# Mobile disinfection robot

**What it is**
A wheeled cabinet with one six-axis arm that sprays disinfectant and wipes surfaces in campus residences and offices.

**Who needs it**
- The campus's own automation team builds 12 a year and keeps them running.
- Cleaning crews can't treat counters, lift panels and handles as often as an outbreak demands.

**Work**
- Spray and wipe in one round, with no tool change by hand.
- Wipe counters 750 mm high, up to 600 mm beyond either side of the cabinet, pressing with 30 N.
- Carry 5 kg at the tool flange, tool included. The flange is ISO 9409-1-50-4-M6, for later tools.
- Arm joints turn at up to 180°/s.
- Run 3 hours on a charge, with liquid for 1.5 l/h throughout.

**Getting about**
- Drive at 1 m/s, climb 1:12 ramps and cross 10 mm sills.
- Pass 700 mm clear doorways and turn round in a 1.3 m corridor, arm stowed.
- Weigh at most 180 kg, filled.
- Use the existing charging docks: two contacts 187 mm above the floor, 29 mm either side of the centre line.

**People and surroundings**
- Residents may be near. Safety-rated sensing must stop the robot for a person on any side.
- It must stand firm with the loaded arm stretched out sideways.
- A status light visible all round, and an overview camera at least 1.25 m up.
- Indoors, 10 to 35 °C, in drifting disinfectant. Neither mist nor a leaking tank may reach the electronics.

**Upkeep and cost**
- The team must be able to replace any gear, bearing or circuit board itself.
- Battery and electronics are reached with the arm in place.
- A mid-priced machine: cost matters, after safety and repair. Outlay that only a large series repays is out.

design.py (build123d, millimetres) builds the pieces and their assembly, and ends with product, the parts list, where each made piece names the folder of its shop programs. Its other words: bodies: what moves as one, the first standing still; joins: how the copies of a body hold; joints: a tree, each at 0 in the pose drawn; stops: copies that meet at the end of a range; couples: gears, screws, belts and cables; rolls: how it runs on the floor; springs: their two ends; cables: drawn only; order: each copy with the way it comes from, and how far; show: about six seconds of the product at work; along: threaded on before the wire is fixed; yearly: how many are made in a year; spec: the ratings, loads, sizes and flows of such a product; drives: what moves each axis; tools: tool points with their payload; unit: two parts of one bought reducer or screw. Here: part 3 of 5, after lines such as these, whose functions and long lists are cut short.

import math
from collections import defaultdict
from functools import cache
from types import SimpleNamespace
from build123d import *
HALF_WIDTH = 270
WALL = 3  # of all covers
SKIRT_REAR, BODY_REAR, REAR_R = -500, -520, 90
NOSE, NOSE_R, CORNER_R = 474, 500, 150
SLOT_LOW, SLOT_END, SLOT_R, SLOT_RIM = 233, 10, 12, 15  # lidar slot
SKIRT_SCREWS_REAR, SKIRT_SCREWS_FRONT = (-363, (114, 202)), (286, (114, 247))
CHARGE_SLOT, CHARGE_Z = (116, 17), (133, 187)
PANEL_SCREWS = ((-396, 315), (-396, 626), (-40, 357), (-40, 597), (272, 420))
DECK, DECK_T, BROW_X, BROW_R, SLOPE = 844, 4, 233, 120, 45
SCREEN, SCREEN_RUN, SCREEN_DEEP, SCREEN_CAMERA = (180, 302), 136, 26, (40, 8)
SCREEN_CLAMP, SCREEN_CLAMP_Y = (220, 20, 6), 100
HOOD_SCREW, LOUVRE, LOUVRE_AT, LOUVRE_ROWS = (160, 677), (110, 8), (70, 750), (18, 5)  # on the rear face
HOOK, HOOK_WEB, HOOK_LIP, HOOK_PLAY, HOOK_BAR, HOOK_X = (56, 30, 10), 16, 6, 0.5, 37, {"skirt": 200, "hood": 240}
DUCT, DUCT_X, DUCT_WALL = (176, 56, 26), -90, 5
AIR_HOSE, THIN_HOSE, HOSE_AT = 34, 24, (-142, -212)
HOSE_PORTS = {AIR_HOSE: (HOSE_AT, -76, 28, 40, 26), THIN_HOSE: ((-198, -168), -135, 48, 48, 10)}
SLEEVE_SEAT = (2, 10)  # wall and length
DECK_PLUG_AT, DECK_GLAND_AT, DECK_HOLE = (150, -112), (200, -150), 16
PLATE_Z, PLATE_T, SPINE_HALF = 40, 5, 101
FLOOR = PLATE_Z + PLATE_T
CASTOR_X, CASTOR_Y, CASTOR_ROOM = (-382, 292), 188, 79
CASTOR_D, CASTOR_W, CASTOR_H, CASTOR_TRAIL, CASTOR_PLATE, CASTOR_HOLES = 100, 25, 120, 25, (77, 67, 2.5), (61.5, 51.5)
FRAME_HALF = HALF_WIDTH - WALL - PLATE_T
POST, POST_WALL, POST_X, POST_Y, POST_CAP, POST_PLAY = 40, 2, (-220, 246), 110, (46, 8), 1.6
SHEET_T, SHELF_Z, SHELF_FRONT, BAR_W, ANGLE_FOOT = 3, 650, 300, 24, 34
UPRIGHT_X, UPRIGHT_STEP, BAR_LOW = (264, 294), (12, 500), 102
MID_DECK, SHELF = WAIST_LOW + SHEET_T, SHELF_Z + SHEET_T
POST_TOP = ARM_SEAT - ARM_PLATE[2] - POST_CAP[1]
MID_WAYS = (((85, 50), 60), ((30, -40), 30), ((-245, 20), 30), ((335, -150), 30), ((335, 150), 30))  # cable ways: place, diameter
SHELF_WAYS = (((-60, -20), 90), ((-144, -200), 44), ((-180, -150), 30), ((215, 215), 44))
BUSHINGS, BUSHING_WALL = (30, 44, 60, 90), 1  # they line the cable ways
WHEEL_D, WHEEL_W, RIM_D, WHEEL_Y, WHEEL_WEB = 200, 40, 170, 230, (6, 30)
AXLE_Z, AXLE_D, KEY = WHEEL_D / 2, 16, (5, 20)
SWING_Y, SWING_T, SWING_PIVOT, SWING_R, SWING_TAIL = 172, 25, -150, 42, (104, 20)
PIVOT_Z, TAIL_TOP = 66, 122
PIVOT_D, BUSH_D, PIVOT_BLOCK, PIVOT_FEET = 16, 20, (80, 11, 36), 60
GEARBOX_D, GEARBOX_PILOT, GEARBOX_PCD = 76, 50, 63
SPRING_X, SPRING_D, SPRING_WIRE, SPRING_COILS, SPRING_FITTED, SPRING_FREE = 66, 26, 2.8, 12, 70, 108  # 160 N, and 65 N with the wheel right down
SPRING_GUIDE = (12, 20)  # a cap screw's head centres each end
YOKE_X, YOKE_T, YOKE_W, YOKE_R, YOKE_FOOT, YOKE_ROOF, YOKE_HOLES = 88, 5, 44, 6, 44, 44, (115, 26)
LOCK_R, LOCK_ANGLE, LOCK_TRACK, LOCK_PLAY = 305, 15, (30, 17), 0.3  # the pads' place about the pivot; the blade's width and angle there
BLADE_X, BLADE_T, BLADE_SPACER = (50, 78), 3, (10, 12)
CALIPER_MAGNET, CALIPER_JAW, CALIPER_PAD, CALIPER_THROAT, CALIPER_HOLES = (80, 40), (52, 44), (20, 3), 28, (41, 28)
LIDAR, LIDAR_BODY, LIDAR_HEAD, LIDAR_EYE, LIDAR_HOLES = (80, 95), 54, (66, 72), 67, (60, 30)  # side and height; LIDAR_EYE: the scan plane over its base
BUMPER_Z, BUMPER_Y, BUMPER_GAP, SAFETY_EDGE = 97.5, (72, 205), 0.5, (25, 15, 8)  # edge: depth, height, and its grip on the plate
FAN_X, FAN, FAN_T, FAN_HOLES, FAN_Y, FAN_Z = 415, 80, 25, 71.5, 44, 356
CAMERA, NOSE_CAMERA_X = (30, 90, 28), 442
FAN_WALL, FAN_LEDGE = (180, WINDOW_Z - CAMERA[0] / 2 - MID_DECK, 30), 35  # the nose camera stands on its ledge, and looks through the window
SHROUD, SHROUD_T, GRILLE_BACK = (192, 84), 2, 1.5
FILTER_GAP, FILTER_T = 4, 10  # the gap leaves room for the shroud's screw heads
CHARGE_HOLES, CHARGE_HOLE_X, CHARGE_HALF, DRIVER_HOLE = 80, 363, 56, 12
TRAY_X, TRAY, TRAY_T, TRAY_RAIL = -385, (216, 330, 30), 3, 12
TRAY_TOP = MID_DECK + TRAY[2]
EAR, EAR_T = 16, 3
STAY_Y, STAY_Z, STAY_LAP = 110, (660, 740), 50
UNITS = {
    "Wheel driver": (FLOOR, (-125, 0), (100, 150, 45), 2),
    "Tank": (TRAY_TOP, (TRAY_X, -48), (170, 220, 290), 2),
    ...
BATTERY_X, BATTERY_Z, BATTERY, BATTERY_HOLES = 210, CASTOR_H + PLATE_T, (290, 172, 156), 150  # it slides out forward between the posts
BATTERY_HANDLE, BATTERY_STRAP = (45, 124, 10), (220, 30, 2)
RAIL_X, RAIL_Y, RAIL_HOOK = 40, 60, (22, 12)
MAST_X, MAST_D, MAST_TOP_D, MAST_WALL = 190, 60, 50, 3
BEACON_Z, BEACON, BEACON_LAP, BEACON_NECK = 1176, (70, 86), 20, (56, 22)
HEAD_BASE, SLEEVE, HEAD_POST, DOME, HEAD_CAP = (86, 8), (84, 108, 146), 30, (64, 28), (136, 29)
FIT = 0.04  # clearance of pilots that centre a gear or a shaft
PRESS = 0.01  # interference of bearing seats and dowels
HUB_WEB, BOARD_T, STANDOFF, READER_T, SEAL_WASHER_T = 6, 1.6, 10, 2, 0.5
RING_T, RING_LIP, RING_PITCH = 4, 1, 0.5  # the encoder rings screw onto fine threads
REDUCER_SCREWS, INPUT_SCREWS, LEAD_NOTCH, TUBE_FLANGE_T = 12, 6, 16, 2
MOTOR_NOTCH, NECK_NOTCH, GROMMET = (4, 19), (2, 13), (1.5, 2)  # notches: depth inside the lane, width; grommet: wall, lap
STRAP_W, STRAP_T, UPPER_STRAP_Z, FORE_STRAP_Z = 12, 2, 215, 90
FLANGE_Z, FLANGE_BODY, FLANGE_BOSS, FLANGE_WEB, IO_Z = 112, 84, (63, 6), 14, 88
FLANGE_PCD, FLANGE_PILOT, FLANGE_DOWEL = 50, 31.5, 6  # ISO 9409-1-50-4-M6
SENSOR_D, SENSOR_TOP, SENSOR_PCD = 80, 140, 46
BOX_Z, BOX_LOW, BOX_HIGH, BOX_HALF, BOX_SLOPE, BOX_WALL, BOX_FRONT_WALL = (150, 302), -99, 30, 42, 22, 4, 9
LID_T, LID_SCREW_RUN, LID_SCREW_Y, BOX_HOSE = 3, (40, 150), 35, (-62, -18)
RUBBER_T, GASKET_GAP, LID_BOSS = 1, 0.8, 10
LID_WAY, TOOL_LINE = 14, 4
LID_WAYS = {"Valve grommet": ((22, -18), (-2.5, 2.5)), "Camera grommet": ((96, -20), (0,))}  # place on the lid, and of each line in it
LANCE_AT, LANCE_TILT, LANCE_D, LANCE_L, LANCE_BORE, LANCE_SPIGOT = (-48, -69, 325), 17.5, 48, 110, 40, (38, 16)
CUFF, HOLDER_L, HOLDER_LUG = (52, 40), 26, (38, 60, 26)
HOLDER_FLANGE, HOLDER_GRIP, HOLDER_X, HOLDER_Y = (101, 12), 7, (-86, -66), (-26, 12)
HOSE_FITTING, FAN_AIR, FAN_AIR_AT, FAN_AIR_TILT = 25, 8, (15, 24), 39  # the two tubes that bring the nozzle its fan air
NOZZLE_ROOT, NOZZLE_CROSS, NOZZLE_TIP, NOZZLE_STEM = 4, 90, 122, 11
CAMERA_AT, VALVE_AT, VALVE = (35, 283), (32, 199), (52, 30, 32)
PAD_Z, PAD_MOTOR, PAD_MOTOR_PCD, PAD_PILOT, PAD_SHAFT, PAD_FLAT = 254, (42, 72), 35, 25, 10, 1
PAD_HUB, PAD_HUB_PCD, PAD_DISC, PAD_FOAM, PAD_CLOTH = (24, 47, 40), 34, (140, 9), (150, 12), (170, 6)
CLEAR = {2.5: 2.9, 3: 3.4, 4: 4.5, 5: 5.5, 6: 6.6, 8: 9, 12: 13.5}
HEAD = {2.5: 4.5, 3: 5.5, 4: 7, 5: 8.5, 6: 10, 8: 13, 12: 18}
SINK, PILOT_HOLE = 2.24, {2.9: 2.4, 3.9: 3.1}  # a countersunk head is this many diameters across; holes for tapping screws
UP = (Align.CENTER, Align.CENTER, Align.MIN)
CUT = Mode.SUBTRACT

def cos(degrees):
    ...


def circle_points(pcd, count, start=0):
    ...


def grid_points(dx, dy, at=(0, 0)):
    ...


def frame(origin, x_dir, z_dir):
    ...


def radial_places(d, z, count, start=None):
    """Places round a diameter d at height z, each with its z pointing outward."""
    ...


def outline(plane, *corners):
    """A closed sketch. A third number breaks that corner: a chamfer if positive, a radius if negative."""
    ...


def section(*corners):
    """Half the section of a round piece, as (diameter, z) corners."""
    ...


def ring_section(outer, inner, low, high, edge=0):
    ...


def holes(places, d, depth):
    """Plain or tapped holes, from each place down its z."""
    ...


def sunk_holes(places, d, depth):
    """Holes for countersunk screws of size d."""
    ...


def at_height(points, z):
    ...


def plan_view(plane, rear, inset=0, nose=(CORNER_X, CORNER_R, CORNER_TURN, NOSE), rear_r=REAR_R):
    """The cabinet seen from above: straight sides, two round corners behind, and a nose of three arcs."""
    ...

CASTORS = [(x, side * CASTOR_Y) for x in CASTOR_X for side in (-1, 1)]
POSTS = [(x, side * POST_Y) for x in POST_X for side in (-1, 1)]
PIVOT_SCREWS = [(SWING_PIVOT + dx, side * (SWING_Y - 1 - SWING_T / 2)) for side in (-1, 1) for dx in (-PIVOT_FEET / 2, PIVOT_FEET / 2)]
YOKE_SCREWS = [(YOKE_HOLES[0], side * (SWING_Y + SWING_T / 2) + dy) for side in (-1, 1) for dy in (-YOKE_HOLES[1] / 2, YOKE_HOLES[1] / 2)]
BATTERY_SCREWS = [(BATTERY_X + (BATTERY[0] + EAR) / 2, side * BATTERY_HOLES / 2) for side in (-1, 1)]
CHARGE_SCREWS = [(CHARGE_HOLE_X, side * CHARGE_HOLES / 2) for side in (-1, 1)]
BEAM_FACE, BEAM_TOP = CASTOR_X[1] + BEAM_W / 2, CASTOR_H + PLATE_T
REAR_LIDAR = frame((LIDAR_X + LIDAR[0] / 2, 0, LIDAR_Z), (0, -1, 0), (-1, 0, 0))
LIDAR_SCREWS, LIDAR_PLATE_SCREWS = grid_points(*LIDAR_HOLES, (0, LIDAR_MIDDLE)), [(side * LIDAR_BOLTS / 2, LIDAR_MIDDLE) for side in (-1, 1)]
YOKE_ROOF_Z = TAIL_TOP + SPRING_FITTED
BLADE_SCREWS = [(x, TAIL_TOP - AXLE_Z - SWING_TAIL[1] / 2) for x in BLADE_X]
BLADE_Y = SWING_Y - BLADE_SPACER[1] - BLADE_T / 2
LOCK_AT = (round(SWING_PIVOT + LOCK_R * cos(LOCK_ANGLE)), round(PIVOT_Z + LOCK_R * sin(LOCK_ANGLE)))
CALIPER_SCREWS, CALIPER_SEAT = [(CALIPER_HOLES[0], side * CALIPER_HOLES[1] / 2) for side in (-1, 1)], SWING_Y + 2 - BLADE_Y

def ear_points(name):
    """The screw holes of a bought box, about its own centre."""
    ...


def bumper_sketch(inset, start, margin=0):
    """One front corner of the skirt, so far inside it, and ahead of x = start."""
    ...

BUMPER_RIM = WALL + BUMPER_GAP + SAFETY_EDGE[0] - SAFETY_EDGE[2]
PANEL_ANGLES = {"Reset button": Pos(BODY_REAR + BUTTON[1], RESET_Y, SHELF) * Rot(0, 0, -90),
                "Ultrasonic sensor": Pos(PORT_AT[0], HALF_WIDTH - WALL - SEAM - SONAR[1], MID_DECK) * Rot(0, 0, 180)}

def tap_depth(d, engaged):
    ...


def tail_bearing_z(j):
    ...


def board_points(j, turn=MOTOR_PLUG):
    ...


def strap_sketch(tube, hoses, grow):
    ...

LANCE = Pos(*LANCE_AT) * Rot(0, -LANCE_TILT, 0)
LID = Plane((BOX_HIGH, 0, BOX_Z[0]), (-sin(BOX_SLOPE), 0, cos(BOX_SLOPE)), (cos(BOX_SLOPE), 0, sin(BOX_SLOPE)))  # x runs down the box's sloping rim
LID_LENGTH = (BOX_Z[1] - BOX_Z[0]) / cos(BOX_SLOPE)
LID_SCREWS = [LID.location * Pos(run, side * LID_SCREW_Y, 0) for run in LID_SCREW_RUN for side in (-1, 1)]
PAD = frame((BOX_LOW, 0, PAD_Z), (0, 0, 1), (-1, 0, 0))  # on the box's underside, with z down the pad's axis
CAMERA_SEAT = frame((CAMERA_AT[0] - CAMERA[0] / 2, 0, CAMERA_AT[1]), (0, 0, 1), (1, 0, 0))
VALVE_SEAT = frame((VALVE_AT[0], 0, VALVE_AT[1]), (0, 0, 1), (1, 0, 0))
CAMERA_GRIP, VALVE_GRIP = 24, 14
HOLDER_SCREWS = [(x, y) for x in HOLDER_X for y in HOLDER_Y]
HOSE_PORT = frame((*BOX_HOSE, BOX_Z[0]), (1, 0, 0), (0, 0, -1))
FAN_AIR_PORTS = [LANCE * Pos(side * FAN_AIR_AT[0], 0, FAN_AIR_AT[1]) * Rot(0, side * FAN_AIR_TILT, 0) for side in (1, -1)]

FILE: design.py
def make_tool_box():
    (rear, front), t = BOX_Z, BOX_WALL
    with BuildPart() as box:
        with BuildSketch(Plane.YZ.offset(BOX_LOW)):
            with Locations((0, (rear + front) / 2)):
                RectangleRounded(2 * BOX_HALF, front - rear, 4)
        extrude(amount=BOX_HIGH - BOX_LOW)
        with BuildSketch(Plane.YZ.offset(BOX_LOW + t)):
            with Locations((0, (rear + t + front - BOX_FRONT_WALL) / 2)):
                RectangleRounded(2 * (BOX_HALF - t), front - rear - t - BOX_FRONT_WALL, 2)
        extrude(amount=BOX_HIGH - BOX_LOW, mode=CUT)
        with Locations(*LID_SCREWS):
            Cylinder(LID_BOSS / 2, 14, align=(Align.CENTER, Align.CENTER, Align.MAX))
        split(bisect_by=LID.offset(-GASKET_GAP), keep=Keep.BOTTOM)
        revolve(ring_section(2 * BOX_HIGH - 1, 0, SENSOR_TOP, rear))
        holes(LID_SCREWS, PILOT_HOLE[2.9], 12)
        holes(at_height(circle_points(SENSOR_PCD, 4, 45), rear + t), CLEAR[5], rear + t - SENSOR_TOP)
        holes(at_height(HOLDER_SCREWS, front), PILOT_HOLE[3.9], BOX_FRONT_WALL)
        holes([PAD], PAD_PILOT + 0.4, t)
        sunk_holes([PAD * Pos(x, y) for x, y in circle_points(PAD_MOTOR_PCD, 4, 45)], 3, t)
        holes([HOSE_PORT], HOSE_FITTING + 0.3, t)
    return box.part


def make_tool_lid():
    with BuildPart() as lid:
        for seat, size in ((CAMERA_SEAT, (16, 22)), (VALVE_SEAT, (VALVE[2] - 4, VALVE[1] - 4))):
            with BuildSketch(Plane(seat)):
                RectangleRounded(*size, 6)
            extrude(amount=-60)
        split(bisect_by=LID, keep=Keep.TOP)
        with BuildSketch(LID):
            with Locations((LID_LENGTH / 2, 0)):
                RectangleRounded(LID_LENGTH - 2, 2 * BOX_HALF, 4)
        extrude(amount=LID_T)
        holes([at * Pos(0, 0, LID_T) for at in LID_SCREWS], CLEAR[3], LID_T)
        for seat, grip in ((CAMERA_SEAT, CAMERA_GRIP), (VALVE_SEAT, VALVE_GRIP)):
            holes([seat], CLEAR[4], 60)
            holes([seat * Pos(0, 0, -grip)], HEAD[4] + 1, 60)
        holes([LID.location * Pos(*at, LID_T) for at, _ in LID_WAYS.values()], LID_WAY, LID_T)  # for tubes and wires
    return lid.part


def make_lid_gasket():
    start, stop = BOX_WALL / cos(BOX_SLOPE), LID_LENGTH - BOX_FRONT_WALL / cos(BOX_SLOPE)
    screws = [(run, side * LID_SCREW_Y) for run in LID_SCREW_RUN for side in (-1, 1)]
    with BuildPart() as gasket:
        with BuildSketch():
            with Locations((LID_LENGTH / 2, 0)):
                RectangleRounded(LID_LENGTH - 2, 2 * BOX_HALF, 4)
            with Locations(((start + stop) / 2, 0)):
                RectangleRounded(stop - start, 2 * (BOX_HALF - BOX_WALL), 2, mode=CUT)
            with Locations(*screws):
                Circle(LID_BOSS / 2)
                Circle(CLEAR[3] / 2, mode=CUT)
        extrude(amount=RUBBER_T)
    return gasket.part


def make_lance():
    spigot, lap = LANCE_SPIGOT
    with BuildPart() as lance:
        revolve(section((LANCE_BORE, -LANCE_L, 0.5), (LANCE_D, -LANCE_L, 0.5), (LANCE_D, 0, 0.5), (spigot, 0), (spigot, lap, 0.6), (spigot - 8, lap, 0.5), (spigot - 8, -8), (LANCE_BORE, -13)))
    return lance.part


def make_lance_holder():
    (spigot, lap), (high, wide, long) = LANCE_SPIGOT, HOLDER_LUG
    with BuildPart() as holder:
        with Locations((BOX_LOW + 4 + high / 2, LANCE_AT[1] - 10, BOX_Z[1])):
            Box(high, wide, long, align=(Align.CENTER, Align.MIN, Align.MIN))
            fillet(holder.edges().filter_by(Axis.Y).group_by(Axis.Z)[-1], 6)
            Box(high, *HOLDER_FLANGE, align=(Align.CENTER, Align.MIN, Align.MIN))
        axis = Axis(LANCE.position, Plane(LANCE).z_dir)
        revolve(LANCE * section((0, 0), (LANCE_D - 2, 0), (LANCE_D - 2, lap + 4), (NOZZLE_STEM + 12, HOLDER_L + 8), (0, HOLDER_L + 8)), axis)
        with Locations(*FAN_AIR_PORTS):
            Cylinder(FAN_AIR / 2 + 2.5, 12, align=UP)
        revolve(LANCE * section((0, -60), (LANCE_D + 0.6, -60), (LANCE_D + 0.6, 0), (spigot + 0.3, 0), (spigot + 0.3, lap + 1), (NOZZLE_STEM + 7, lap + 5),
                                (NOZZLE_STEM + 7, NOZZLE_ROOT), (NOZZLE_STEM + 0.3, NOZZLE_ROOT), (NOZZLE_STEM + 0.3, 60), (0, 60)), axis, mode=CUT)
        holes([at * Pos(0, 0, 12) for at in FAN_AIR_PORTS], FAN_AIR + 0.2, 11)
        holes([at * Pos(0, 0, 1) for at in FAN_AIR_PORTS], FAN_AIR / 2, 8)
        holes(at_height(HOLDER_SCREWS, BOX_Z[1] + long), CLEAR[4], long)
        holes(at_height(HOLDER_SCREWS, BOX_Z[1] + long), 8.5, long - HOLDER_GRIP)
    return holder.part


def make_pad_hub():
    neck, base, length = PAD_HUB
    with BuildPart() as hub:
        revolve(section((PAD_SHAFT + FIT, 2, 0.4), (neck, 2, 3), (neck, 16), (neck + 8, 18), (base, length - 4), (base, length + 2, 0.5), (PAD_SHAFT + FIT, length + 2)))
        holes(radial_places(neck, 10, 1, 0), 4, neck / 2)
        holes(at_height(circle_points(PAD_HUB_PCD, 3), length + 2), 3, tap_depth(3, 5))
    return hub.part


def make_pad_disc():
    d, t = PAD_DISC
    with BuildPart() as disc:
        revolve(section((0, 0), (d - 8, 0, -2), (d, t - 2), (d, t), (0, t)))
        sunk_holes(at_height(circle_points(PAD_HUB_PCD, 3), t), 3, t)
    return disc.part


def make_pad_layer(d, t):
    with BuildPart() as layer:
        Cylinder(d / 2, t, align=UP)
    return layer.part


# ======== Bought parts


def hexagon(plane, across_flats):
    with BuildSketch(plane) as sketch:
        RegularPolygon(across_flats / 2, 6, major_radius=False)
    return sketch.sketch


def make_screw(standard, d, length):
    tip = [(0, -length), (d, -length, 0.1 * d)]
    with BuildPart() as screw:
        if standard == "ISO4762":
            top = d
            revolve(section(*tip, (d, 0), (HEAD[d], 0), (HEAD[d], top, 0.1 * d), (0, top)))
        elif standard == "ISO7380":
            top = 0.55 * d
            revolve(section(*tip, (d, 0), (1.9 * d, 0), (1.9 * d, 0.1 * d), (1.5 * d, 0.38 * d), (0.85 * d, top), (0, top)))
        elif standard == "ISO10642":
            top = 0
            revolve(section(*tip, (d, -(SINK - 1) * d / 2), (SINK * d, 0), (0, 0)))
        elif standard == "ISO4026":
            top = 0
            revolve(section(*tip, (d, 0), (0, 0)))
        else:  # tapping screw
            top = 0.83 * d
            revolve(section((0, -length), (0.6, -length), (d, 0.8 * d - length), (d, 0), (1.9 * d, 0), (1.9 * d, top, 0.3 * d), (0, top)))
        extrude(hexagon(Plane.XY.offset(top), (0.8 if standard == "ISO4762" else 0.55) * d), -0.42 * d, mode=CUT)
    return screw.part


def make_nut(d, across_flats, height, collar=0):
    with BuildPart() as nut:
        extrude(hexagon(Plane.XY, across_flats), height)
        revolve(section((0, 0), (across_flats, 0), (1.2 * across_flats, 0.09 * across_flats), (1.2 * across_flats, height - 0.09 * across_flats), (across_flats, height), (0, height)), mode=Mode.INTERSECT)
        if collar:  # holds the nylon insert
            revolve(section((0, height), (across_flats - 0.8, height), (across_flats - 0.8, height + collar, 0.9), (0, height + collar)))
        holes([(0, 0, height + collar)], d, height + collar)
    return nut.part


def make_round(*corners):
    """A bought piece that is all one turned shape."""
    with BuildPart() as piece:
        revolve(section(*corners))
    return piece.part


def make_ring(outer, inner, low, high, edge=0):
    with BuildPart() as ring:
        revolve(ring_section(outer, inner, low, high, edge))
    return ring.part


def make_standoff(d, length, across_flats):
    with BuildPart() as standoff:
        extrude(hexagon(Plane.XY, across_flats), length)
        Cylinder(d / 2, 6, align=(Align.CENTER, Align.CENTER, Align.MAX))
        holes([(0, 0, length)], d, 7)
    return standoff.part


def make_bearing_inner(size):
    bore, outer, width = size
    land, middle = bore + 0.28 * (outer - bore), (bore + outer) / 2
    return make_round((bore, 0, 0.3), (land, 0), (land, 0.25 * width), (middle + 0.2 * (outer - bore), 0.25 * width, -0.2 * width), (middle + 0.2 * (outer - bore), 0.75 * width, -0.2 * width),
                      (land, 0.75 * width), (land, width), (bore, width, 0.3))  # with the row of balls


def make_bearing_outer(size):
    bore, outer, width = size
    land, race = bore + 0.3 * (outer - bore), bore + 0.71 * (outer - bore)
    return make_round((outer, 0, 0.3), (outer, width, 0.3), (race, width), (race, width - 0.3), (land, width - 0.3), (land, 0.8 * width), (race, 0.8 * width),
                      (race, 0.2 * width), (land, 0.2 * width), (land, 0.3), (race, 0.3), (race, 0))  # with its shields


def make_reducer_housing(j):
    low, top = j.seat - j.depth, j.output - 1
    with BuildPart() as case:
        revolve(section((j.shaft + 0.9, low), (j.body, low, 0.8), (j.body, j.seat), (j.flange[0], j.seat), (j.flange[0], j.seat + j.flange[1]), (j.body, j.seat + j.flange[1]), (j.body, top, 0.8),
                        (j.out_d + 0.9, top), (j.out_d + 0.9, j.seat + 2), (j.shaft + 0.9, j.seat + 2)))
        holes(at_height(circle_points(j.flange_pcd, REDUCER_SCREWS, 15), j.seat + j.flange[1]), j.flange_screw[0] + 0.5, j.flange[1])
    return case.part


def make_reducer_output(j):
    with BuildPart() as disc:
        revolve(section((j.shaft + 0.9, j.seat + 2.3), (j.out_d, j.seat + 2.3, 0.5), (j.out_d, j.output, 0.3), (j.shaft + 5, j.output), (j.shaft + 5, j.output - 1), (j.shaft + 0.9, j.output - 1)))
        holes(at_height(circle_points(j.out_pcd, REDUCER_SCREWS), j.output), j.out_screw[0], 1.5 * j.out_screw[0])
    return disc.part


def make_reducer_input(j):
    low = j.seat - j.depth - 0.4
    with BuildPart() as shaft:
        revolve(section((j.bore, j.input), (j.in_d, j.input, 0.4), (j.in_d, low), (j.shaft, low), (j.shaft, j.output + 1, 0.5), (j.bore, j.output + 1)))
        holes([Pos(x, y, j.input) * Rot(180, 0, 0) for x, y in circle_points(j.in_pcd, INPUT_SCREWS)], 3, 4.5)
    return shaft.part


def make_stator(j):
    with BuildPart() as stack:
        revolve(ring_section(j.stator, j.gap_d, j.stack_low, j.stack_top))
        with Locations((0, 0, j.stack_low)), PolarLocations(j.gap_d / 2, 18):
            Box(2.4, 1.2, j.stack, align=UP, mode=CUT)  # slot mouths
    return stack.part


def make_windings(j):
    with BuildPart() as windings:
        for low in (j.stack_low - j.winding, j.stack_top):
            revolve(ring_section(j.stator - 2 * j.rim_w, j.gap_d + 2.6, low, low + j.winding, 1))
    return windings.part


def make_rotor(j):
    outer = j.gap_d - 1.2
    with BuildPart() as rotor:
        revolve(ring_section(outer, j.rotor_bore, j.stack_low - 2, j.stack_top + 2))
        with Locations((0, 0, j.stack_low - 2)), PolarLocations(outer / 2, 20):
            Box(4, 0.5, j.stack + 4, align=UP, mode=CUT)  # between the magnets
    return rotor.part


def brake_grip(j):
    return j.brake_screw[1] - 5


def make_brake(j):
    d, bore, clear = j.brake[0], j.bearing[0] + 3, j.bearing[1] - 3
    with BuildPart() as brake:
        revolve(section((clear, j.floor_low), (d, j.floor_low, 0.4), (d, j.brake_low, 0.4), (bore, j.brake_low), (bore, j.floor_low - 5), (j.disc + 1, j.floor_low - 5), (j.disc + 1, j.floor_low - 1.5), (clear, j.floor_low - 1.5)))
        screws = [Pos(x, y, j.brake_low) * Rot(180, 0, 0) for x, y in circle_points(j.brake_pcd, 3)]
        holes(screws, CLEAR[3], j.brake[1])
        holes(screws, HEAD[3] + 0.3, j.brake[1] - brake_grip(j))
        holes([Pos(x, y, j.brake_low) * Rot(180, 0, 0) for x, y in board_points(j)], 3, 6)
    return brake.part


def make_brake_disc(j):
    with BuildPart() as disc:
        with BuildSketch(Plane.XY.offset(j.floor_low - 4.8)):
            Circle(j.disc / 2)
            with BuildSketch(mode=CUT):
                Circle(j.bearing[0] / 2 + 0.05)
                Rectangle(j.flats + 0.1, j.disc, mode=Mode.INTERSECT)
        extrude(amount=3.1)
    return disc.part


def encoder_ring(outer, bore, low, *corners):
    """A magnet ring on a threaded carrier, with two notches in its rim for a hook spanner."""
    with BuildPart() as ring:
        revolve(section((bore, low), (outer, low), (outer, low + RING_T), *corners))
        with Locations((0, 0, low)), PolarLocations(outer / 2, 2):
            Box(2, 3, RING_T, align=UP, mode=CUT)
    return ring.part


def make_motor_ring(j):
    """Its lip stops on the end of the rotor shaft."""
    thread, lip = j.bearing[0], j.tail_bearing[1]
    return encoder_ring(j.motor_ring, lip, j.tail, (thread, j.tail + RING_T), (thread, j.tail + RING_LIP), (lip, j.tail + RING_LIP))


def make_output_ring(j):
    """Clamps the tail bearing's inner ring against the cable tube's shoulder."""
    thread = j.tail_bearing[0]
    return encoder_ring(j.output_ring, thread, j.tail, (thread + 4, j.tail + RING_T), (thread + 4, tail_bearing_z(j)), (thread, tail_bearing_z(j), 0.5))


def make_grommet(hole, sheet, wall=GROMMET[0], lap=GROMMET[1]):
    """Lines a hole in a sheet that lies on z = 0."""
    bore, rim = hole - 2 * wall, hole + 2 * lap
    return make_round((bore, -wall, -1.4), (rim, -wall), (rim, 0), (hole, 0), (hole, sheet), (rim, sheet), (rim, sheet + wall), (bore, sheet + wall, -1.4))


def make_encoder_reader(j):
    cup, low = j.motor_ring + 1.5, j.tail - 0.6
    with BuildPart() as reader:
        revolve(section((cup, j.brake_low), (j.brake[0], j.brake_low), (j.brake[0], j.brake_low - READER_T), (cup + 2.5, j.brake_low - READER_T), (cup + 2.5, low - 2), (j.board[1], low - 2), (j.board[1], low), (cup, low)))
        holes(at_height(board_points(j), j.brake_low), CLEAR[3], READER_T)
    return reader.part


def make_lip_seal(j):
    bore, width = j.seal
    low = j.mouth - 1 - width
    outer = j.pocket + 0.2  # its rubber is squeezed in the pocket
    return make_round((outer, low, 0.4), (outer, low + width), (bore + 1.5, low + width), (bore, low + 1.5), (bore + 2, low), (bore + 3, low + width - 1.5), (j.pocket - 2.5, low + width - 1.5), (j.pocket - 2.5, low))


def make_cap_ring(j):
    with BuildPart() as ring:
        Torus((j.rebate + j.cord) / 2, j.cord / 2)
    return ring.part

def make_castor_plate():
    length, width, t = CASTOR_PLATE
    with BuildPart() as plate:
        with BuildSketch():
            RectangleRounded(length, width, 6)
        extrude(amount=-t)
        holes(at_height(grid_points(*CASTOR_HOLES), 0), 8.2, t)
        revolve(section((0, -t), (36, -t), (46, -6.5), (10, -6.5), (10, -14.2), (14, -14.2), (10, -16.6), (0, -16.6)))  # ball race and king pin
    return plate.part


CASTOR_AXLE = Pos(-CASTOR_TRAIL, 0, CASTOR_D / 2 - CASTOR_H) * Rot(90, 0, 0)


def make_castor_fork():
    crown, axle, inner, outer = -11.5, CASTOR_D / 2 - CASTOR_H, 16, 18.5
    with BuildPart() as fork:
        extrude(outline(Plane.XZ, (25, crown), (-25, crown), (-CASTOR_TRAIL - 12, axle - 10, -8), (-CASTOR_TRAIL + 8, axle - 10, -8), (25, crown - 9)), outer, both=True)
        with Locations((0, 0, crown - 2.5)):
            Box(2 * CASTOR_D, 2 * inner, CASTOR_H, align=(Align.CENTER, Align.CENTER, Align.MAX), mode=CUT)
        revolve(section((0, crown), (50, crown), (46, -6.7), (0, -6.7)))
        holes([(0, 0, 0)], 10.2, 15)
        with Locations(CASTOR_AXLE):
            Cylinder(4, 2 * outer)
    return fork.part


def make_castor_wheel():
    half = [(8.2, 15.8), (18, 15.8), (18, 5), (CASTOR_D - 25, 5), (CASTOR_D - 25, CASTOR_W / 2), (CASTOR_D, CASTOR_W / 2, -4)]
    return make_round(*half, *[(d, -z, *edge) for d, z, *edge in reversed(half)])


HUB_Z = WHEEL_Y - WHEEL_W / 2 - SWING_Y  # from the gearbox's flange
KEY_Z = HUB_Z + sum(WHEEL_WEB) / 2
AXLE_END = HUB_Z + WHEEL_WEB[1] - 0.5


def make_wheel_motor():
    with BuildPart() as case:
        revolve(section((0, -54), (GEARBOX_D, -54, 3), (GEARBOX_D, 0, 1), (GEARBOX_PILOT - FIT, 0), (GEARBOX_PILOT - FIT, SWING_T + 1, 1), (22.1, SWING_T + 1), (22.1, 0), (0, 0)))
        with BuildSketch(Plane.XY.offset(-54)):
            RectangleRounded(60, 60, 8)
        extrude(amount=-86)
        holes(at_height(circle_points(GEARBOX_PCD, 4, 45), 0), 5, 12)
    return case.part


def key_sketch(plane):
    with BuildSketch(plane) as sketch:
        SlotOverall(KEY[1], KEY[0], rotation=90)
    return sketch.sketch


def make_wheel_shaft():
    with BuildPart() as shaft:
        revolve(section((0, 0.2), (22, 0.2), (22, HUB_Z + WHEEL_WEB[0]), (AXLE_D - 0.01, HUB_Z + WHEEL_WEB[0]), (AXLE_D - 0.01, AXLE_END, 0.5), (0, AXLE_END)))
        extrude(key_sketch(Plane((AXLE_D / 2 - 3, 0, KEY_Z), (0, 1, 0), (1, 0, 0))), KEY[0], mode=CUT)
        holes([(0, 0, AXLE_END)], 6, 14)
    return shaft.part


def make_wheel_key():
    with BuildPart() as key:
        extrude(key_sketch(Plane((AXLE_D / 2 - 3, 0, KEY_Z), (0, 1, 0), (1, 0, 0))), KEY[0])
    return key.part


def make_pivot_screw():  # ISO 7379, 16 x 30
    with BuildPart() as screw:
        revolve(section((0, -18), (12, -18, 1), (12, 0), (PIVOT_D - 0.03, 0), (PIVOT_D - 0.03, 30), (24, 30), (24, 41, 1), (0, 41)))
        extrude(hexagon(Plane.XY.offset(41), 8), -6, mode=CUT)
    return screw.part


def make_unit(name, fins=0):
    """A box with an ear at each end."""
    length, width, height = UNITS[name][2]
    with BuildPart() as unit:
        with BuildSketch():
            RectangleRounded(length, width, min(length, width) / 14)
        extrude(amount=height)
        chamfer(unit.edges().group_by(Axis.Z)[-1], 2)
        Box(length + 2 * EAR, width * 0.84, EAR_T, align=UP)
        holes(at_height(ear_points(name), EAR_T), CLEAR[3], EAR_T)
        if fins:
            with Locations((0, 0, height)), GridLocations(1, width / 2 / fins, 1, fins):
                Box(length, width / 4 / fins, height / 3, mode=CUT)
    return unit.part


def make_tank():
    with BuildPart() as tank:
        length, width, height = UNITS["Tank"][2]
        Box(length, width, height, align=UP)
        fillet(tank.edges().filter_by(Axis.Z) + tank.edges().group_by(Axis.Z)[-1], 20)
        with Locations((0, 0, WALL)):
            Box(length - 2 * WALL, width - 40, height - 24, align=UP, mode=CUT)
        with Locations((0, 0, height)):
            Cylinder(32, 22, align=UP)  # filler cap
        Box(length + 2 * EAR, width * 0.78, EAR_T, align=UP)
        holes(at_height(ear_points("Tank"), EAR_T), CLEAR[3], EAR_T)
    return tank.part


def make_pump():
    length, width, height = UNITS["Pump"][2]
    with BuildPart() as pump:
        Box(length + 2 * EAR, width * 0.84, EAR_T, align=UP)
        Box(length * 0.6, width / 2, height / 2, align=UP)
        with Locations((0, 0, height / 2 + 2)):
            Cylinder(width * 0.4, length, rotation=(0, 90, 0))  # motor
        with Locations((length / 2 - 22, 0, 0)):
            Box(44, width, height, align=UP)  # diaphragm head
        holes(at_height(ear_points("Pump"), EAR_T), CLEAR[3], EAR_T)
    return pump.part


def make_blower():
    length, width, height = UNITS["Blower"][2]
    with BuildPart() as blower:
        Box(length + 2 * EAR, width * 0.84, EAR_T, align=UP)
        revolve(section((0, 0), (90, 0), (90, height / 2), (length, height / 2, 6), (length, height - 20, -14), (0, height - 20)))
        with Locations((-length / 2 + 26, 0, height - 30)):
            Cylinder(LANCE_BORE / 2 + 3, 30, align=UP)  # outlet, with a socket for the hose's cuff
        holes([(-length / 2 + 26, 0, height)], LANCE_BORE, 17)
        holes(at_height(ear_points("Blower"), EAR_T), CLEAR[3], EAR_T)
    return blower.part


def make_battery():
    (length, width, height), (reach, span, bar) = BATTERY, BATTERY_HANDLE
    with BuildPart() as pack:
        Box(*BATTERY, align=UP)
        chamfer(pack.edges().filter_by(Axis.Z) + pack.edges().group_by(Axis.Z)[-1], 4)
        with Locations((-EAR, 0)):
            Box(length, width - 20, EAR_T, align=UP)
        with Locations(*[(length / 2, y) for _, y in BATTERY_SCREWS]):
            Box(2 * EAR, 20, EAR_T, align=UP)
        holes([(x - BATTERY_X, y, EAR_T) for x, y in BATTERY_SCREWS], CLEAR[5], EAR_T)
        with BuildSketch(Plane((length / 2, 0, 0.7 * height))):  # the handle that draws it out
            RectangleRounded(2 * reach, span, 1.5 * bar)
            RectangleRounded(2 * (reach - bar), span - 2 * bar, bar / 2, mode=CUT)
        extrude(amount=bar)
        with Locations((0, 0, height)):  # the strap that carries it
            Box(*BATTERY_STRAP, align=UP)
    return pack.part


def make_lidar():
    (side, height), (neck, rim) = LIDAR, LIDAR_HEAD
    base = Plane((0, -LIDAR_EYE, side / 2), (1, 0, 0), (0, 1, 0))
    with BuildPart() as lidar:
        with BuildSketch(base):
            RectangleRounded(side, side, 5)
        extrude(amount=LIDAR_BODY)
        revolve(base.location * section((0, LIDAR_BODY), (neck, LIDAR_BODY), (rim, height, -4), (0, height)), Axis(base.origin, base.z_dir))
        holes([Pos(x, y) * Rot(180, 0, 0) for x, y in LIDAR_SCREWS], 3, 9)
    return lidar.part


def make_safety_edge():
    """A rubber profile round a contact strip, with a steel clip in its foot that grips the bumper plate's rim."""
    (depth, height, _), face = SAFETY_EDGE, WALL + BUMPER_GAP
    with BuildPart() as edge:
        extrude(bumper_sketch(face, BEAM_FACE, 2), height / 2, both=True)
        extrude(plan_view(Plane.XY, SKIRT_REAR, face + depth), height / 2, both=True, mode=CUT)
        extrude(plan_view(Plane.XY, SKIRT_REAR, BUMPER_RIM), SHEET_T / 2 - 0.1, both=True, mode=CUT)
    return edge.part


def make_caliper():
    """About the pads' axis, with z = 0 in the middle of the blade and the magnet inboard."""
    (d, length), (reach, width), (pad, lining), gap = CALIPER_MAGNET, CALIPER_JAW, CALIPER_PAD, BLADE_T / 2 + LOCK_PLAY
    jaw = gap + lining
    with BuildPart() as caliper:
        revolve(section((0, -gap), (pad, -gap), (pad, -jaw), (d, -jaw, 1), (d, -jaw - length, 3), (0, -jaw - length)))
        revolve(ring_section(pad, 0, gap, jaw))
        extrude(outline(Plane.XZ, (-pad / 2, jaw), (CALIPER_THROAT, jaw), (CALIPER_THROAT, -jaw - length / 2), (reach, -jaw - length / 2, 3), (reach, CALIPER_SEAT), (-pad / 2, CALIPER_SEAT, 4)), width / 2, both=True)
        holes(at_height(CALIPER_SCREWS, CALIPER_SEAT), 6, 12)
    return caliper.part


def make_charge_contacts():
    """It reaches over the front lidar, and has both poles side by side behind the skirt's upper opening."""
    heel, face, under, top = CHARGE_HOLE_X - 7, NOSE - 14, CHARGE_Z[0] - LIDAR_EYE + LIDAR[1] + 5, CHARGE_Z[1] + 16
    with BuildPart() as block:
        extrude(outline(Plane.XZ, (heel, BEAM_TOP), (BEAM_FACE + 2, BEAM_TOP), (BEAM_FACE + 2, under, -3), (face, under), (face, top), (face - 24, top), (face - 24, under + 15),
                        (heel + 13, under + 15, -6), (heel + 13, BEAM_TOP + 6), (heel, BEAM_TOP + 6)), CHARGE_HALF, both=True)
        with Locations(*[(face, side * CHARGE_SLOT[0] / 4, CHARGE_Z[1]) for side in (-1, 1)]):
            Box(8, CHARGE_SLOT[0] / 2 - 14, CHARGE_SLOT[1] - 6)  # sprung strips
        holes(at_height(CHARGE_SCREWS, BEAM_TOP + 6), CLEAR[5], 6)
    return block.part


def make_droplet_filter():
    """Fills the fans' shroud, so that all their air passes through it."""
    with BuildPart() as mat:
        with BuildSketch(Plane.YZ.offset(FAN_X + FAN_T + SHROUD_T + FILTER_GAP)):
            RectangleRounded(SHROUD[0] - 2 * SHROUD_T + PRESS, SHROUD[1] - 2 * SHROUD_T + PRESS, 4 - SHROUD_T)
        extrude(amount=FILTER_T)
    return mat.part


def make_fan():
    with BuildPart() as fan:
        with BuildSketch():
            RectangleRounded(FAN, FAN, 5)
            Circle(FAN / 2 - 2, mode=CUT)
            Circle(FAN / 5)
            with PolarLocations(FAN / 3, 7):
                Rectangle(FAN / 3 + 1, 9, rotation=18)  # blades
        extrude(amount=FAN_T)
        holes(at_height(grid_points(FAN_HOLES, FAN_HOLES), FAN_T), 4.3, FAN_T)
    return fan.part


def make_panel_part(hole, panel, front, back):
    """A fitting with its own nut, in a panel's hole: front is (diameter, length), back its length behind the panel."""
    neck = hole - 0.3
    return make_round((0, front[1]), (0.6 * front[0], front[1], 1), (0.6 * front[0], front[1] / 2), (front[0], front[1] / 2, 1), (front[0], 0), (neck, 0), (neck, -panel - back), (0, -panel - back))


def make_panel_nut(hole):
    with BuildPart() as nut:
        extrude(hexagon(Plane.XY, hole + 5), -5)
        holes([(0, 0, 0)], hole - 0.3, 5)
    return nut.part


def make_bushing(hole):
    bore, neck, barb = hole - 2 * BUSHING_WALL, hole - 0.2, -SHEET_T - 0.2
    with BuildPart() as bushing:
        revolve(section((bore, -7), (hole - 0.8, -7), (hole + 0.8, barb), (neck, barb), (neck, 0), (hole + 4, 0), (hole + 4, 1.5, 0.5), (bore, 1.5, -0.8)))
        with Locations((0, 0, -7)), PolarLocations(hole / 2, 6):  # slits between its fingers
            Box(6, 1.5, 7, align=UP, mode=CUT)
    return bushing.part


def make_sealing_grommet(name):
    """Fills a hole in the tool's lid, and closes round each line."""
    (wall, lap), low = GROMMET, -LID_T
    with BuildPart() as grommet:
        revolve(section((0, low - wall), (LID_WAY - 1, low - wall), (LID_WAY + 1.6, low), (LID_WAY, low), (LID_WAY, 0), (LID_WAY + 2 * lap, 0), (LID_WAY + 2 * lap, wall, 0.5), (0, wall)))
        holes([(x, 0, wall) for x in LID_WAYS[name][1]], TOOL_LINE, LID_T + 2 * wall)
    return grommet.part


def make_hose_sleeve(d):
    (wall, seat), length = SLEEVE_SEAT, HOSE_PORTS[d][4]
    return make_round((d, -seat), (d + 2 * wall, -seat, 0.5), (d + 2 * wall, 0), (d + 2 * DUCT_WALL, 0), (d + 2 * DUCT_WALL - 1, length, -2), (d, length))


def make_hose_fitting():
    neck, socket = HOSE_FITTING, THIN_HOSE + 0.2
    return make_round((neck - 6, -12), (neck, -12), (neck, 0), (neck + 7, 0), (neck + 7, 6), (neck + 5, 6), (neck + 5, 18, -2), (socket, 18), (socket, 4), (neck - 6, 4))


def make_gland(neck, length, bore):
    return make_round((bore, -length), (neck, -length), (neck, 0), (neck + 5, 0), (neck + 5, 6), (neck + 2, 6), (neck + 2, 20, -2), (bore, 20))


def make_beacon():
    (d, height), (neck, length) = BEACON, BEACON_NECK
    return make_round((MAST_TOP_D + 0.2, -length), (neck, -length, 1), (neck, 0), (d, 0, -3), (d, height, 1), (40, height), (40, BEACON_LAP), (MAST_TOP_D + 0.2, BEACON_LAP))


def make_dome_camera():
    d, height = DOME
    with BuildPart() as dome:
        revolve(section((0, 2), (d - 16.4, 2), (d - 16.4, 0), (d, 0), (d, -height, -20), (0, -height)))
        holes([Rot(0, 0, -40) * Pos(0, 0, -2) * Rot(0, 112, 0) * Pos(0, 0, d / 2 + 2)], 14, 5)  # lens
    return dome.part


def make_hose_cuff():
    d, length = CUFF
    return make_round((AIR_HOSE, -length), (AIR_HOSE + 6, -length, 1), (AIR_HOSE + 8, -length / 2), (d, -length / 2, 1), (d, 0, 1), (LANCE_BORE - 0.2, 0), (LANCE_BORE - 0.2, 16, 1), (AIR_HOSE, 16))


def make_stop_head():
    return make_round((0, 6), (20, 6), (20, 14), (40, 14, -2), (40, 28, -8), (0, 30))


def make_screen():
    with BuildPart() as screen:
        with BuildSketch():
            RectangleRounded(*SCREEN, 4)
        extrude(amount=2)
        with BuildSketch():
            RectangleRounded(SCREEN[0] - 10, SCREEN[1] - 10, 3)
        extrude(amount=-SCREEN_DEEP)
        holes([Pos(x, y, -SCREEN_DEEP) * Rot(180, 0, 0) for x, y in grid_points(2 * SCREEN[0] / 3, 2 * SCREEN_CLAMP_Y)], 4, 8)
        with BuildSketch(Plane.XY.offset(2)):  # the glass lies just inside the bezel
            Rectangle(SCREEN[0] - 16, SCREEN[1] - 14)
            with Locations((8 - SCREEN[0] / 2, 0)):  # a tab of the bezel holds its camera
                SlotOverall(SCREEN_CAMERA[0], 2 * SCREEN_CAMERA[1], rotation=90, mode=CUT)
        extrude(amount=-0.5, mode=CUT)
    return screen.part


def make_deck_plug():
    with BuildPart() as plug:
        revolve(section((0, -DECK_T - 8), (DECK_HOLE, -DECK_T - 8), (DECK_HOLE, 0), (20, 0), (20, 20, -4), (0, 20)))
        with Locations(Pos(0, 0, 11) * Rot(0, -90, 0)):
            Cylinder(7.5, 46, align=UP)
    return plug.part


def make_strap(tube, *hoses):
    with BuildPart() as strap:
        for grow, mode in ((STRAP_T, Mode.ADD), (0, CUT)):
            extrude(strap_sketch(tube, hoses, grow), STRAP_W / 2, both=True, mode=mode)
    return strap.part


SENSOR_GRIP = 12


def make_force_sensor():
    with BuildPart() as sensor:
        revolve(section((16, FLANGE_Z - 4), (FLANGE_PILOT - FIT, FLANGE_Z - 4, 0.5), (FLANGE_PILOT - FIT, FLANGE_Z), (SENSOR_D, FLANGE_Z, 1), (SENSOR_D, SENSOR_TOP, 2), (16, SENSOR_TOP)))
        screws = at_height(circle_points(FLANGE_PCD, 4), SENSOR_TOP)
        holes(screws, CLEAR[6], SENSOR_TOP - FLANGE_Z)
        holes(screws, HEAD[6] + 1, SENSOR_TOP - FLANGE_Z - SENSOR_GRIP)
        holes(at_height(circle_points(SENSOR_PCD, 4, 45), SENSOR_TOP), 5, 9)
        holes([Pos(x, y, FLANGE_Z) * Rot(180, 0, 0) for x, y in circle_points(FLANGE_PCD, 1, 45)], FLANGE_DOWEL + FIT, 7)
    return sensor.part


def make_pad_motor():
    d, length = PAD_MOTOR
    with BuildPart() as motor:
        revolve(section((0, -BOX_WALL - length), (d - 3, -BOX_WALL - length, 1), (d - 3, -BOX_WALL - 34), (d, -BOX_WALL - 34), (d, -BOX_WALL), (PAD_PILOT, -BOX_WALL), (PAD_PILOT, 1), (PAD_SHAFT + 0.1, 1), (PAD_SHAFT + 0.1, -12), (0, -12)))
        holes(at_height(circle_points(PAD_MOTOR_PCD, 4, 45), -BOX_WALL), 3, 6)
    return motor.part


def make_pad_shaft():
    with BuildPart() as shaft:
        revolve(ring_section(PAD_SHAFT, 0, -11.8, 22, 0.4))
        with Locations((PAD_SHAFT / 2 - PAD_FLAT, 0, 5)):
            Box(2, PAD_SHAFT, 20, align=(Align.MIN, Align.CENTER, Align.MIN), mode=CUT)
    return shaft.part


def make_nozzle():
    with BuildPart() as nozzle:
        revolve(section((7, NOZZLE_ROOT), (NOZZLE_STEM, NOZZLE_ROOT), (NOZZLE_STEM, NOZZLE_CROSS - 12), (19, NOZZLE_CROSS - 12, 1), (19, NOZZLE_CROSS + 12, 1), (13, NOZZLE_CROSS + 12), (13, NOZZLE_TIP - 6),
                        (6, NOZZLE_TIP), (3, NOZZLE_TIP), (7, NOZZLE_TIP - 10)))
        for side in (-1, 1):  # ports for the fan air
            with Locations(Pos(side * 8, 0, NOZZLE_CROSS) * Rot(0, side * 90, 0)):
                Cylinder(6, 13, align=UP)
        with Locations(Pos(0, 8, NOZZLE_CROSS) * Rot(-90, 0, 0)):  # port for the liquid
            Cylinder(4, 8, align=UP)
    return nozzle.part


def make_camera():
    high, wide, deep = CAMERA
    with BuildPart() as camera:
        with BuildSketch(Plane.YZ):
            with Locations((0, high / 2)):
                RectangleRounded(wide, high, 11)
        extrude(amount=deep / 2, both=True)
        holes([Pos(deep / 2, y, high / 2) * Rot(0, 90, 0) for y in (-28, 0, 14, 28)], 9, 1)  # lenses
        holes([Rot(180, 0, 0)], 4, 8)
    return camera.part


def make_valve_coil():
    high, wide, deep = VALVE
    with BuildPart() as valve:
        with BuildSketch():
            RectangleRounded(deep, wide, 4)
        extrude(amount=high)
        chamfer(valve.edges().group_by(Axis.Z)[-1], 3)
        holes([Rot(180, 0, 0)], 4, 8)
        holes([(0, 0, high)], 10, 8)
    return valve.part


def make_valve_body():
    """On top of the coil, with inlet and outlet in line."""
    with BuildPart() as body:
        revolve(section((0, -6), (10, -6), (10, 0), (15, 0), (15, 12), (12, 12), (12, 26), (0, 26)))
        with Locations((-2, 0, 28)):
            Cylinder(6.5, 34, rotation=(0, 90, 0))
    return body.part


# ======== Where each copy stands, on which body, and in what order it goes in

PLACES, BODIES, JOINS, SCREWS = defaultdict(list), {"base": []}, [], {}
ORDER = []
open_steps = [ORDER]
X, Y, Z, BACK, NEAR, DOWN = (1, 0, 0), (0, 1, 0), (0, 0, 1), (-1, 0, 0), (0, -1, 0), (0, 0, -1)
HERE, FLIP = Location(), Rot(180, 0, 0)


def numbers(vector):
    return [round(v, 4) + 0 for v in vector]


def point(at, local=(0, 0, 0)):
    return numbers((at * Pos(*local)).position)


def way(at, local=Z):
    return numbers(Vector(point(at, local)) - at.position)


def place(piece, body="base", at=HERE):
    PLACES[piece].append(at)
    name = f"{piece}-{len(PLACES[piece])}"
    BODIES.setdefault(body, []).append(name)
    return name


def step(names, source=Z, travel=60, **more):
    open_steps[-1].append({"put": names, **(more or {"from": list(source), "travel": travel})})


def put(piece, body="base", at=HERE, source=Z, travel=60, join=(), **more):
    """One copy in a step of its own. join: the kind of join, then the copies that it is joined to."""
    name = place(piece, body, at)
    step([name], source, travel, **more)
    JOINS.extend([name, other, join[0]] for other in join[1:])
    return name


def screw(standard, d, length, body, places, travel=None, **more):
    size = f"{d}x{length}" if standard == "TAPPING" else f"M{d}x{length}"
    piece = {"ISO4762": "Cap", "ISO7380": "Button", "ISO10642": "Sunk", "ISO4026": "Set", "TAPPING": "Tapping"}[standard] + f" screw {size}"
    SCREWS[piece], lots = f"{standard} {size}", defaultdict(list)
    for at in places:
        lots[tuple(round(v, 3) + 0 for v in way(at))].append((place(piece, body, at), way(at)))
    for lot in lots.values():
        step([name for name, _ in lot], lot[0][1], travel or length + 4, **more)


def nut(standard, d, places):
    piece = f"Lock nut M{d}"
    SCREWS[piece] = f"{standard} M{d}"
    step([place(piece, "base", at) for at in places], way(places[0]), 20)


def on(at, points, z, turn=HERE):
    return [at * Pos(x, y, z) * turn for x, y in points]


def begin(name):
    steps = []
    open_steps[-1].append({"group": name, "steps": steps})
    open_steps.append(steps)


def end(source=Z, travel=60, **more):
    open_steps.pop()
    step(["@" + open_steps[-1][-1]["group"]], source, travel, **more)


def put_fitting(name, at, panel, body="base", travel=70, room=60):
    put(name, body, at, way(at), travel)
    put(name + " nut", body, at * Pos(0, 0, -panel), way(at, DOWN), room)


def put_unit(name, source=Z, travel=60, **more):
    floor, at, _, _ = UNITS[name]
    put(name, "base", Pos(*at, floor), source, travel, **more)
    length = EAR_T + (PLATE_T if floor == FLOOR else SHEET_T) + (TRAY[2] + 4 if floor == TRAY_TOP else 0)
    screw("ISO4762", 3, length, "base", on(Pos(*at, floor), ear_points(name), EAR_T), 280 if name == "Tank" else None)


def side_frame(x, side, y, z):
    """At a distance y from the centre plane, with z looking out to that side."""
    return frame((x, side * y, z), X, (0, side, 0))


def upright_frame(y):
    """For a plate of the frame that is drawn from the side, and whose middle stands at y."""
    return frame((0, y + PLATE_T / 2, 0), X, NEAR)


def bumper_place(side):
    return frame((0, 0, BUMPER_Z), X, (0, 0, side))


def build_frame():
    plate = put("Chassis plate")
    beams = [put("Castor beam", at=Pos(x, 0, 0), join=("weld", plate)) for x in CASTOR_X]
    for side in SIDES:
        put("Battery rail", at=upright_frame(side * RAIL_Y), join=("weld", plate, beams[1]))
        put("Lock plate", at=upright_frame(side * (BLADE_Y + CALIPER_SEAT + PLATE_T / 2)), join=("weld", plate, beams[1]))
        put("Bumper plate", at=bumper_place(side), source=X, join=("weld", beams[1]))
    put("Lidar post", at=REAR_LIDAR, join=("weld", beams[0]))
    begin("cage")  # the posts go through both decks one by one, and take their pitch from them
    middle, shelf = place("Middle deck"), place("Shelf")
    step([middle, shelf])
    posts = [put("Rear post", at=Pos(x, y, FLOOR), travel=SHELF, join=("weld", middle, shelf, plate)) for x, y in POSTS[:2]]
    posts += [put("Front post", at=Pos(x, y, CASTOR_H + PLATE_T), travel=SHELF, join=("weld", middle, shelf, beams[1])) for x, y in POSTS[2:]]
    end()
    put("Slot wall", at=frame((SLOT_END, 0, SLOT_LOW - 5), Y, X), source=DOWN, join=("weld", middle))
    for side, tube in zip(SIDES, posts):
        put("Gusset", at=upright_frame(side * (POST_Y + (POST + PLATE_T) / 2)), source=(0, side, 0), join=("weld", tube, plate, beams[0]))
    for (x, y), tube in zip(POSTS, posts):
        put("Post cap", at=Pos(x, y, POST_TOP), join=("weld", tube))
    for side, tube in zip(SIDES, posts[2:]):
        put("Screen stay", at=upright_frame(side * (STAY_Y - PLATE_T / 2)), source=X, join=("weld", tube))
    bars = [("Rear skirt bar", SKIRT_SCREWS_REAR[0], BAR_LOW, beams[0]), ("Hook bar", HOOK_X["skirt"], PLATE_Z, plate), ("Hook bar", HOOK_X["hood"], SHELF_Z, shelf)]
    for side in SIDES:
        out, inward = (0, side, 0), Rot(0, 0, 90 + side * 90)
        put("Front upright", at=upright_frame(side * (FRAME_HALF + PLATE_T / 2)), source=out, join=("weld", beams[1], middle, shelf))
        for piece, x, z, host in bars:
            put(piece, at=frame((x, side * FRAME_HALF, z), (-side, 0, 0), out), source=out, join=("weld", host))
        for piece, (x, _), host in zip(("Short angle", "Short angle", "Lower angle", "Upper angle"), PANEL_SCREWS, (middle, shelf) * 2):
            z, turn = (MID_DECK, 0) if host == middle else (SHELF_Z, 180)
            put(piece, at=Pos(x, side * (HALF_WIDTH - WALL), z) * inward * Rot(0, turn, 0), source=out, join=("weld", host))
        put("Short angle", at=Pos(BODY_REAR + WALL, side * HOOD_SCREW[0], SHELF) * Rot(0, 0, -90), source=BACK, join=("weld", shelf))
    for at, host in zip(PANEL_ANGLES.values(), (shelf, middle)):
        put("Panel angle", at=at, source=way(at, NEAR), join=("weld", host))
    for sheet, z, ways in ((middle, MID_DECK, MID_WAYS), (shelf, SHELF, SHELF_WAYS)):
        for at, d in ways:
            put(f"Bushing {d}", at=Pos(*at, z), travel=20, join=("snap", sheet))


def build_running_gear():
    for k, (x, y) in enumerate(CASTORS, 1):
        at = Pos(x, y, CASTOR_H)
        step([place("Castor plate", "base", at), place("Castor fork", f"castor {k}", at), place("Castor wheel", f"castor wheel {k}", at * CASTOR_AXLE)], DOWN, 60)
        screw("ISO4762", 8, 20, "base", on(at, grid_points(*CASTOR_HOLES), -CASTOR_PLATE[2], FLIP), 130)
        nut("ISO7040", 8, on(at, grid_points(*CASTOR_HOLES), PLATE_T))
    put_unit("Wheel driver", NEAR, 360)
    for side, name in SIDES.items():
        swing, wheel, axle = f"{name} swing arm", f"{name} wheel", side_frame(0, side, SWING_Y, AXLE_Z)
        pivot, out, middle = side_frame(SWING_PIVOT, side, SWING_Y - 1, PIVOT_Z), way(axle), side * (SWING_Y + SWING_T / 2)
        put("Pivot block", at=frame((SWING_PIVOT, side * (SWING_Y - 1 - SWING_T / 2) + SWING_T / 2, PIVOT_Z), X, NEAR), source=out, travel=140)
        screw("ISO4762", 5, 16, "base", on(HERE, [p for p in PIVOT_SCREWS if p[1] * side > 0], FLOOR + PIVOT_BLOCK[1]))
        begin(f"{name} drive")
        arm = put("Swing arm", swing, frame((0, middle, AXLE_Z), X, NEAR))
        put("Pivot bush", swing, pivot, way(axle, DOWN), 40, ("press", arm))
        step([place("Wheel motor", swing, axle), place("Wheel shaft", wheel, axle)], way(axle, DOWN), 80)
        screw("ISO4762", 5, 35, swing, on(axle, circle_points(GEARBOX_PCD, 4, 45), SWING_T))
        screw("ISO4762", *SPRING_GUIDE, swing, [Pos(SPRING_X, middle, TAIL_TOP)])
        blade = [side_frame(x, side, BLADE_Y, AXLE_Z + z) for x, z in BLADE_SCREWS]
        step([place("Blade spacer", swing, at * Pos(0, 0, BLADE_T / 2)) for at in blade], way(axle, DOWN), 20)
        put("Lock blade", swing, frame((0, side * BLADE_Y, AXLE_Z), X, NEAR), way(axle, DOWN), 20)
        screw("ISO4762", 6, 30, swing, [at * Pos(0, 0, -BLADE_T / 2) * FLIP for at in blade])
        put("Wheel key", wheel, axle, X, 20)
        hub = put("Wheel hub", wheel, axle * Pos(0, 0, HUB_Z), out)
        put("Tyre", wheel, axle * Pos(0, 0, HUB_Z), out, 60, ("glue", hub))
        put("Wheel washer", wheel, axle * Pos(0, 0, HUB_Z + WHEEL_WEB[1]), out, 30)
        screw("ISO4762", 6, 14, wheel, [axle * Pos(0, 0, HUB_Z + WHEEL_WEB[1] + 3)])
        end(out, 280)
        put("Pivot screw", "base", pivot, out, 130)
        put("Wheel spring", "base", Pos(SPRING_X, middle, TAIL_TOP), Z, 20)
        begin(f"{name} yoke")
        put("Spring yoke", "base", Pos(0, middle, 0))
        screw("ISO4762", *SPRING_GUIDE, "base", [Pos(SPRING_X, middle, YOKE_ROOF_Z) * FLIP])
        nut("ISO7040", SPRING_GUIDE[0], [Pos(SPRING_X, middle, YOKE_ROOF_Z + YOKE_T)])
        end(path=[[0, 0, 14], [30, 0, 0], [0, 0, 24], [0, side * 140, 0]])
        screw("ISO4762", 5, 10, "base", on(HERE, [p for p in YOKE_SCREWS if p[1] * side > 0], FLOOR + YOKE_T))
        caliper = side_frame(LOCK_AT[0], side, BLADE_Y, LOCK_AT[1])
        put("Lock caliper", at=caliper, path=[[0, 0, 94], [0, side * 170, 0]])
        screw("ISO4762", 6, 14, "base", on(caliper, CALIPER_SCREWS, CALIPER_SEAT + PLATE_T))


BLOWER_OUTLET = Pos(*UNITS["Blower"][1], MID_DECK) * Pos(26 - UNITS["Blower"][2][0] / 2, 0, UNITS["Blower"][2][2]) * FLIP

NOSE_CAMERA = Pos(NOSE_CAMERA_X, 0, MID_DECK + FAN_WALL[1])
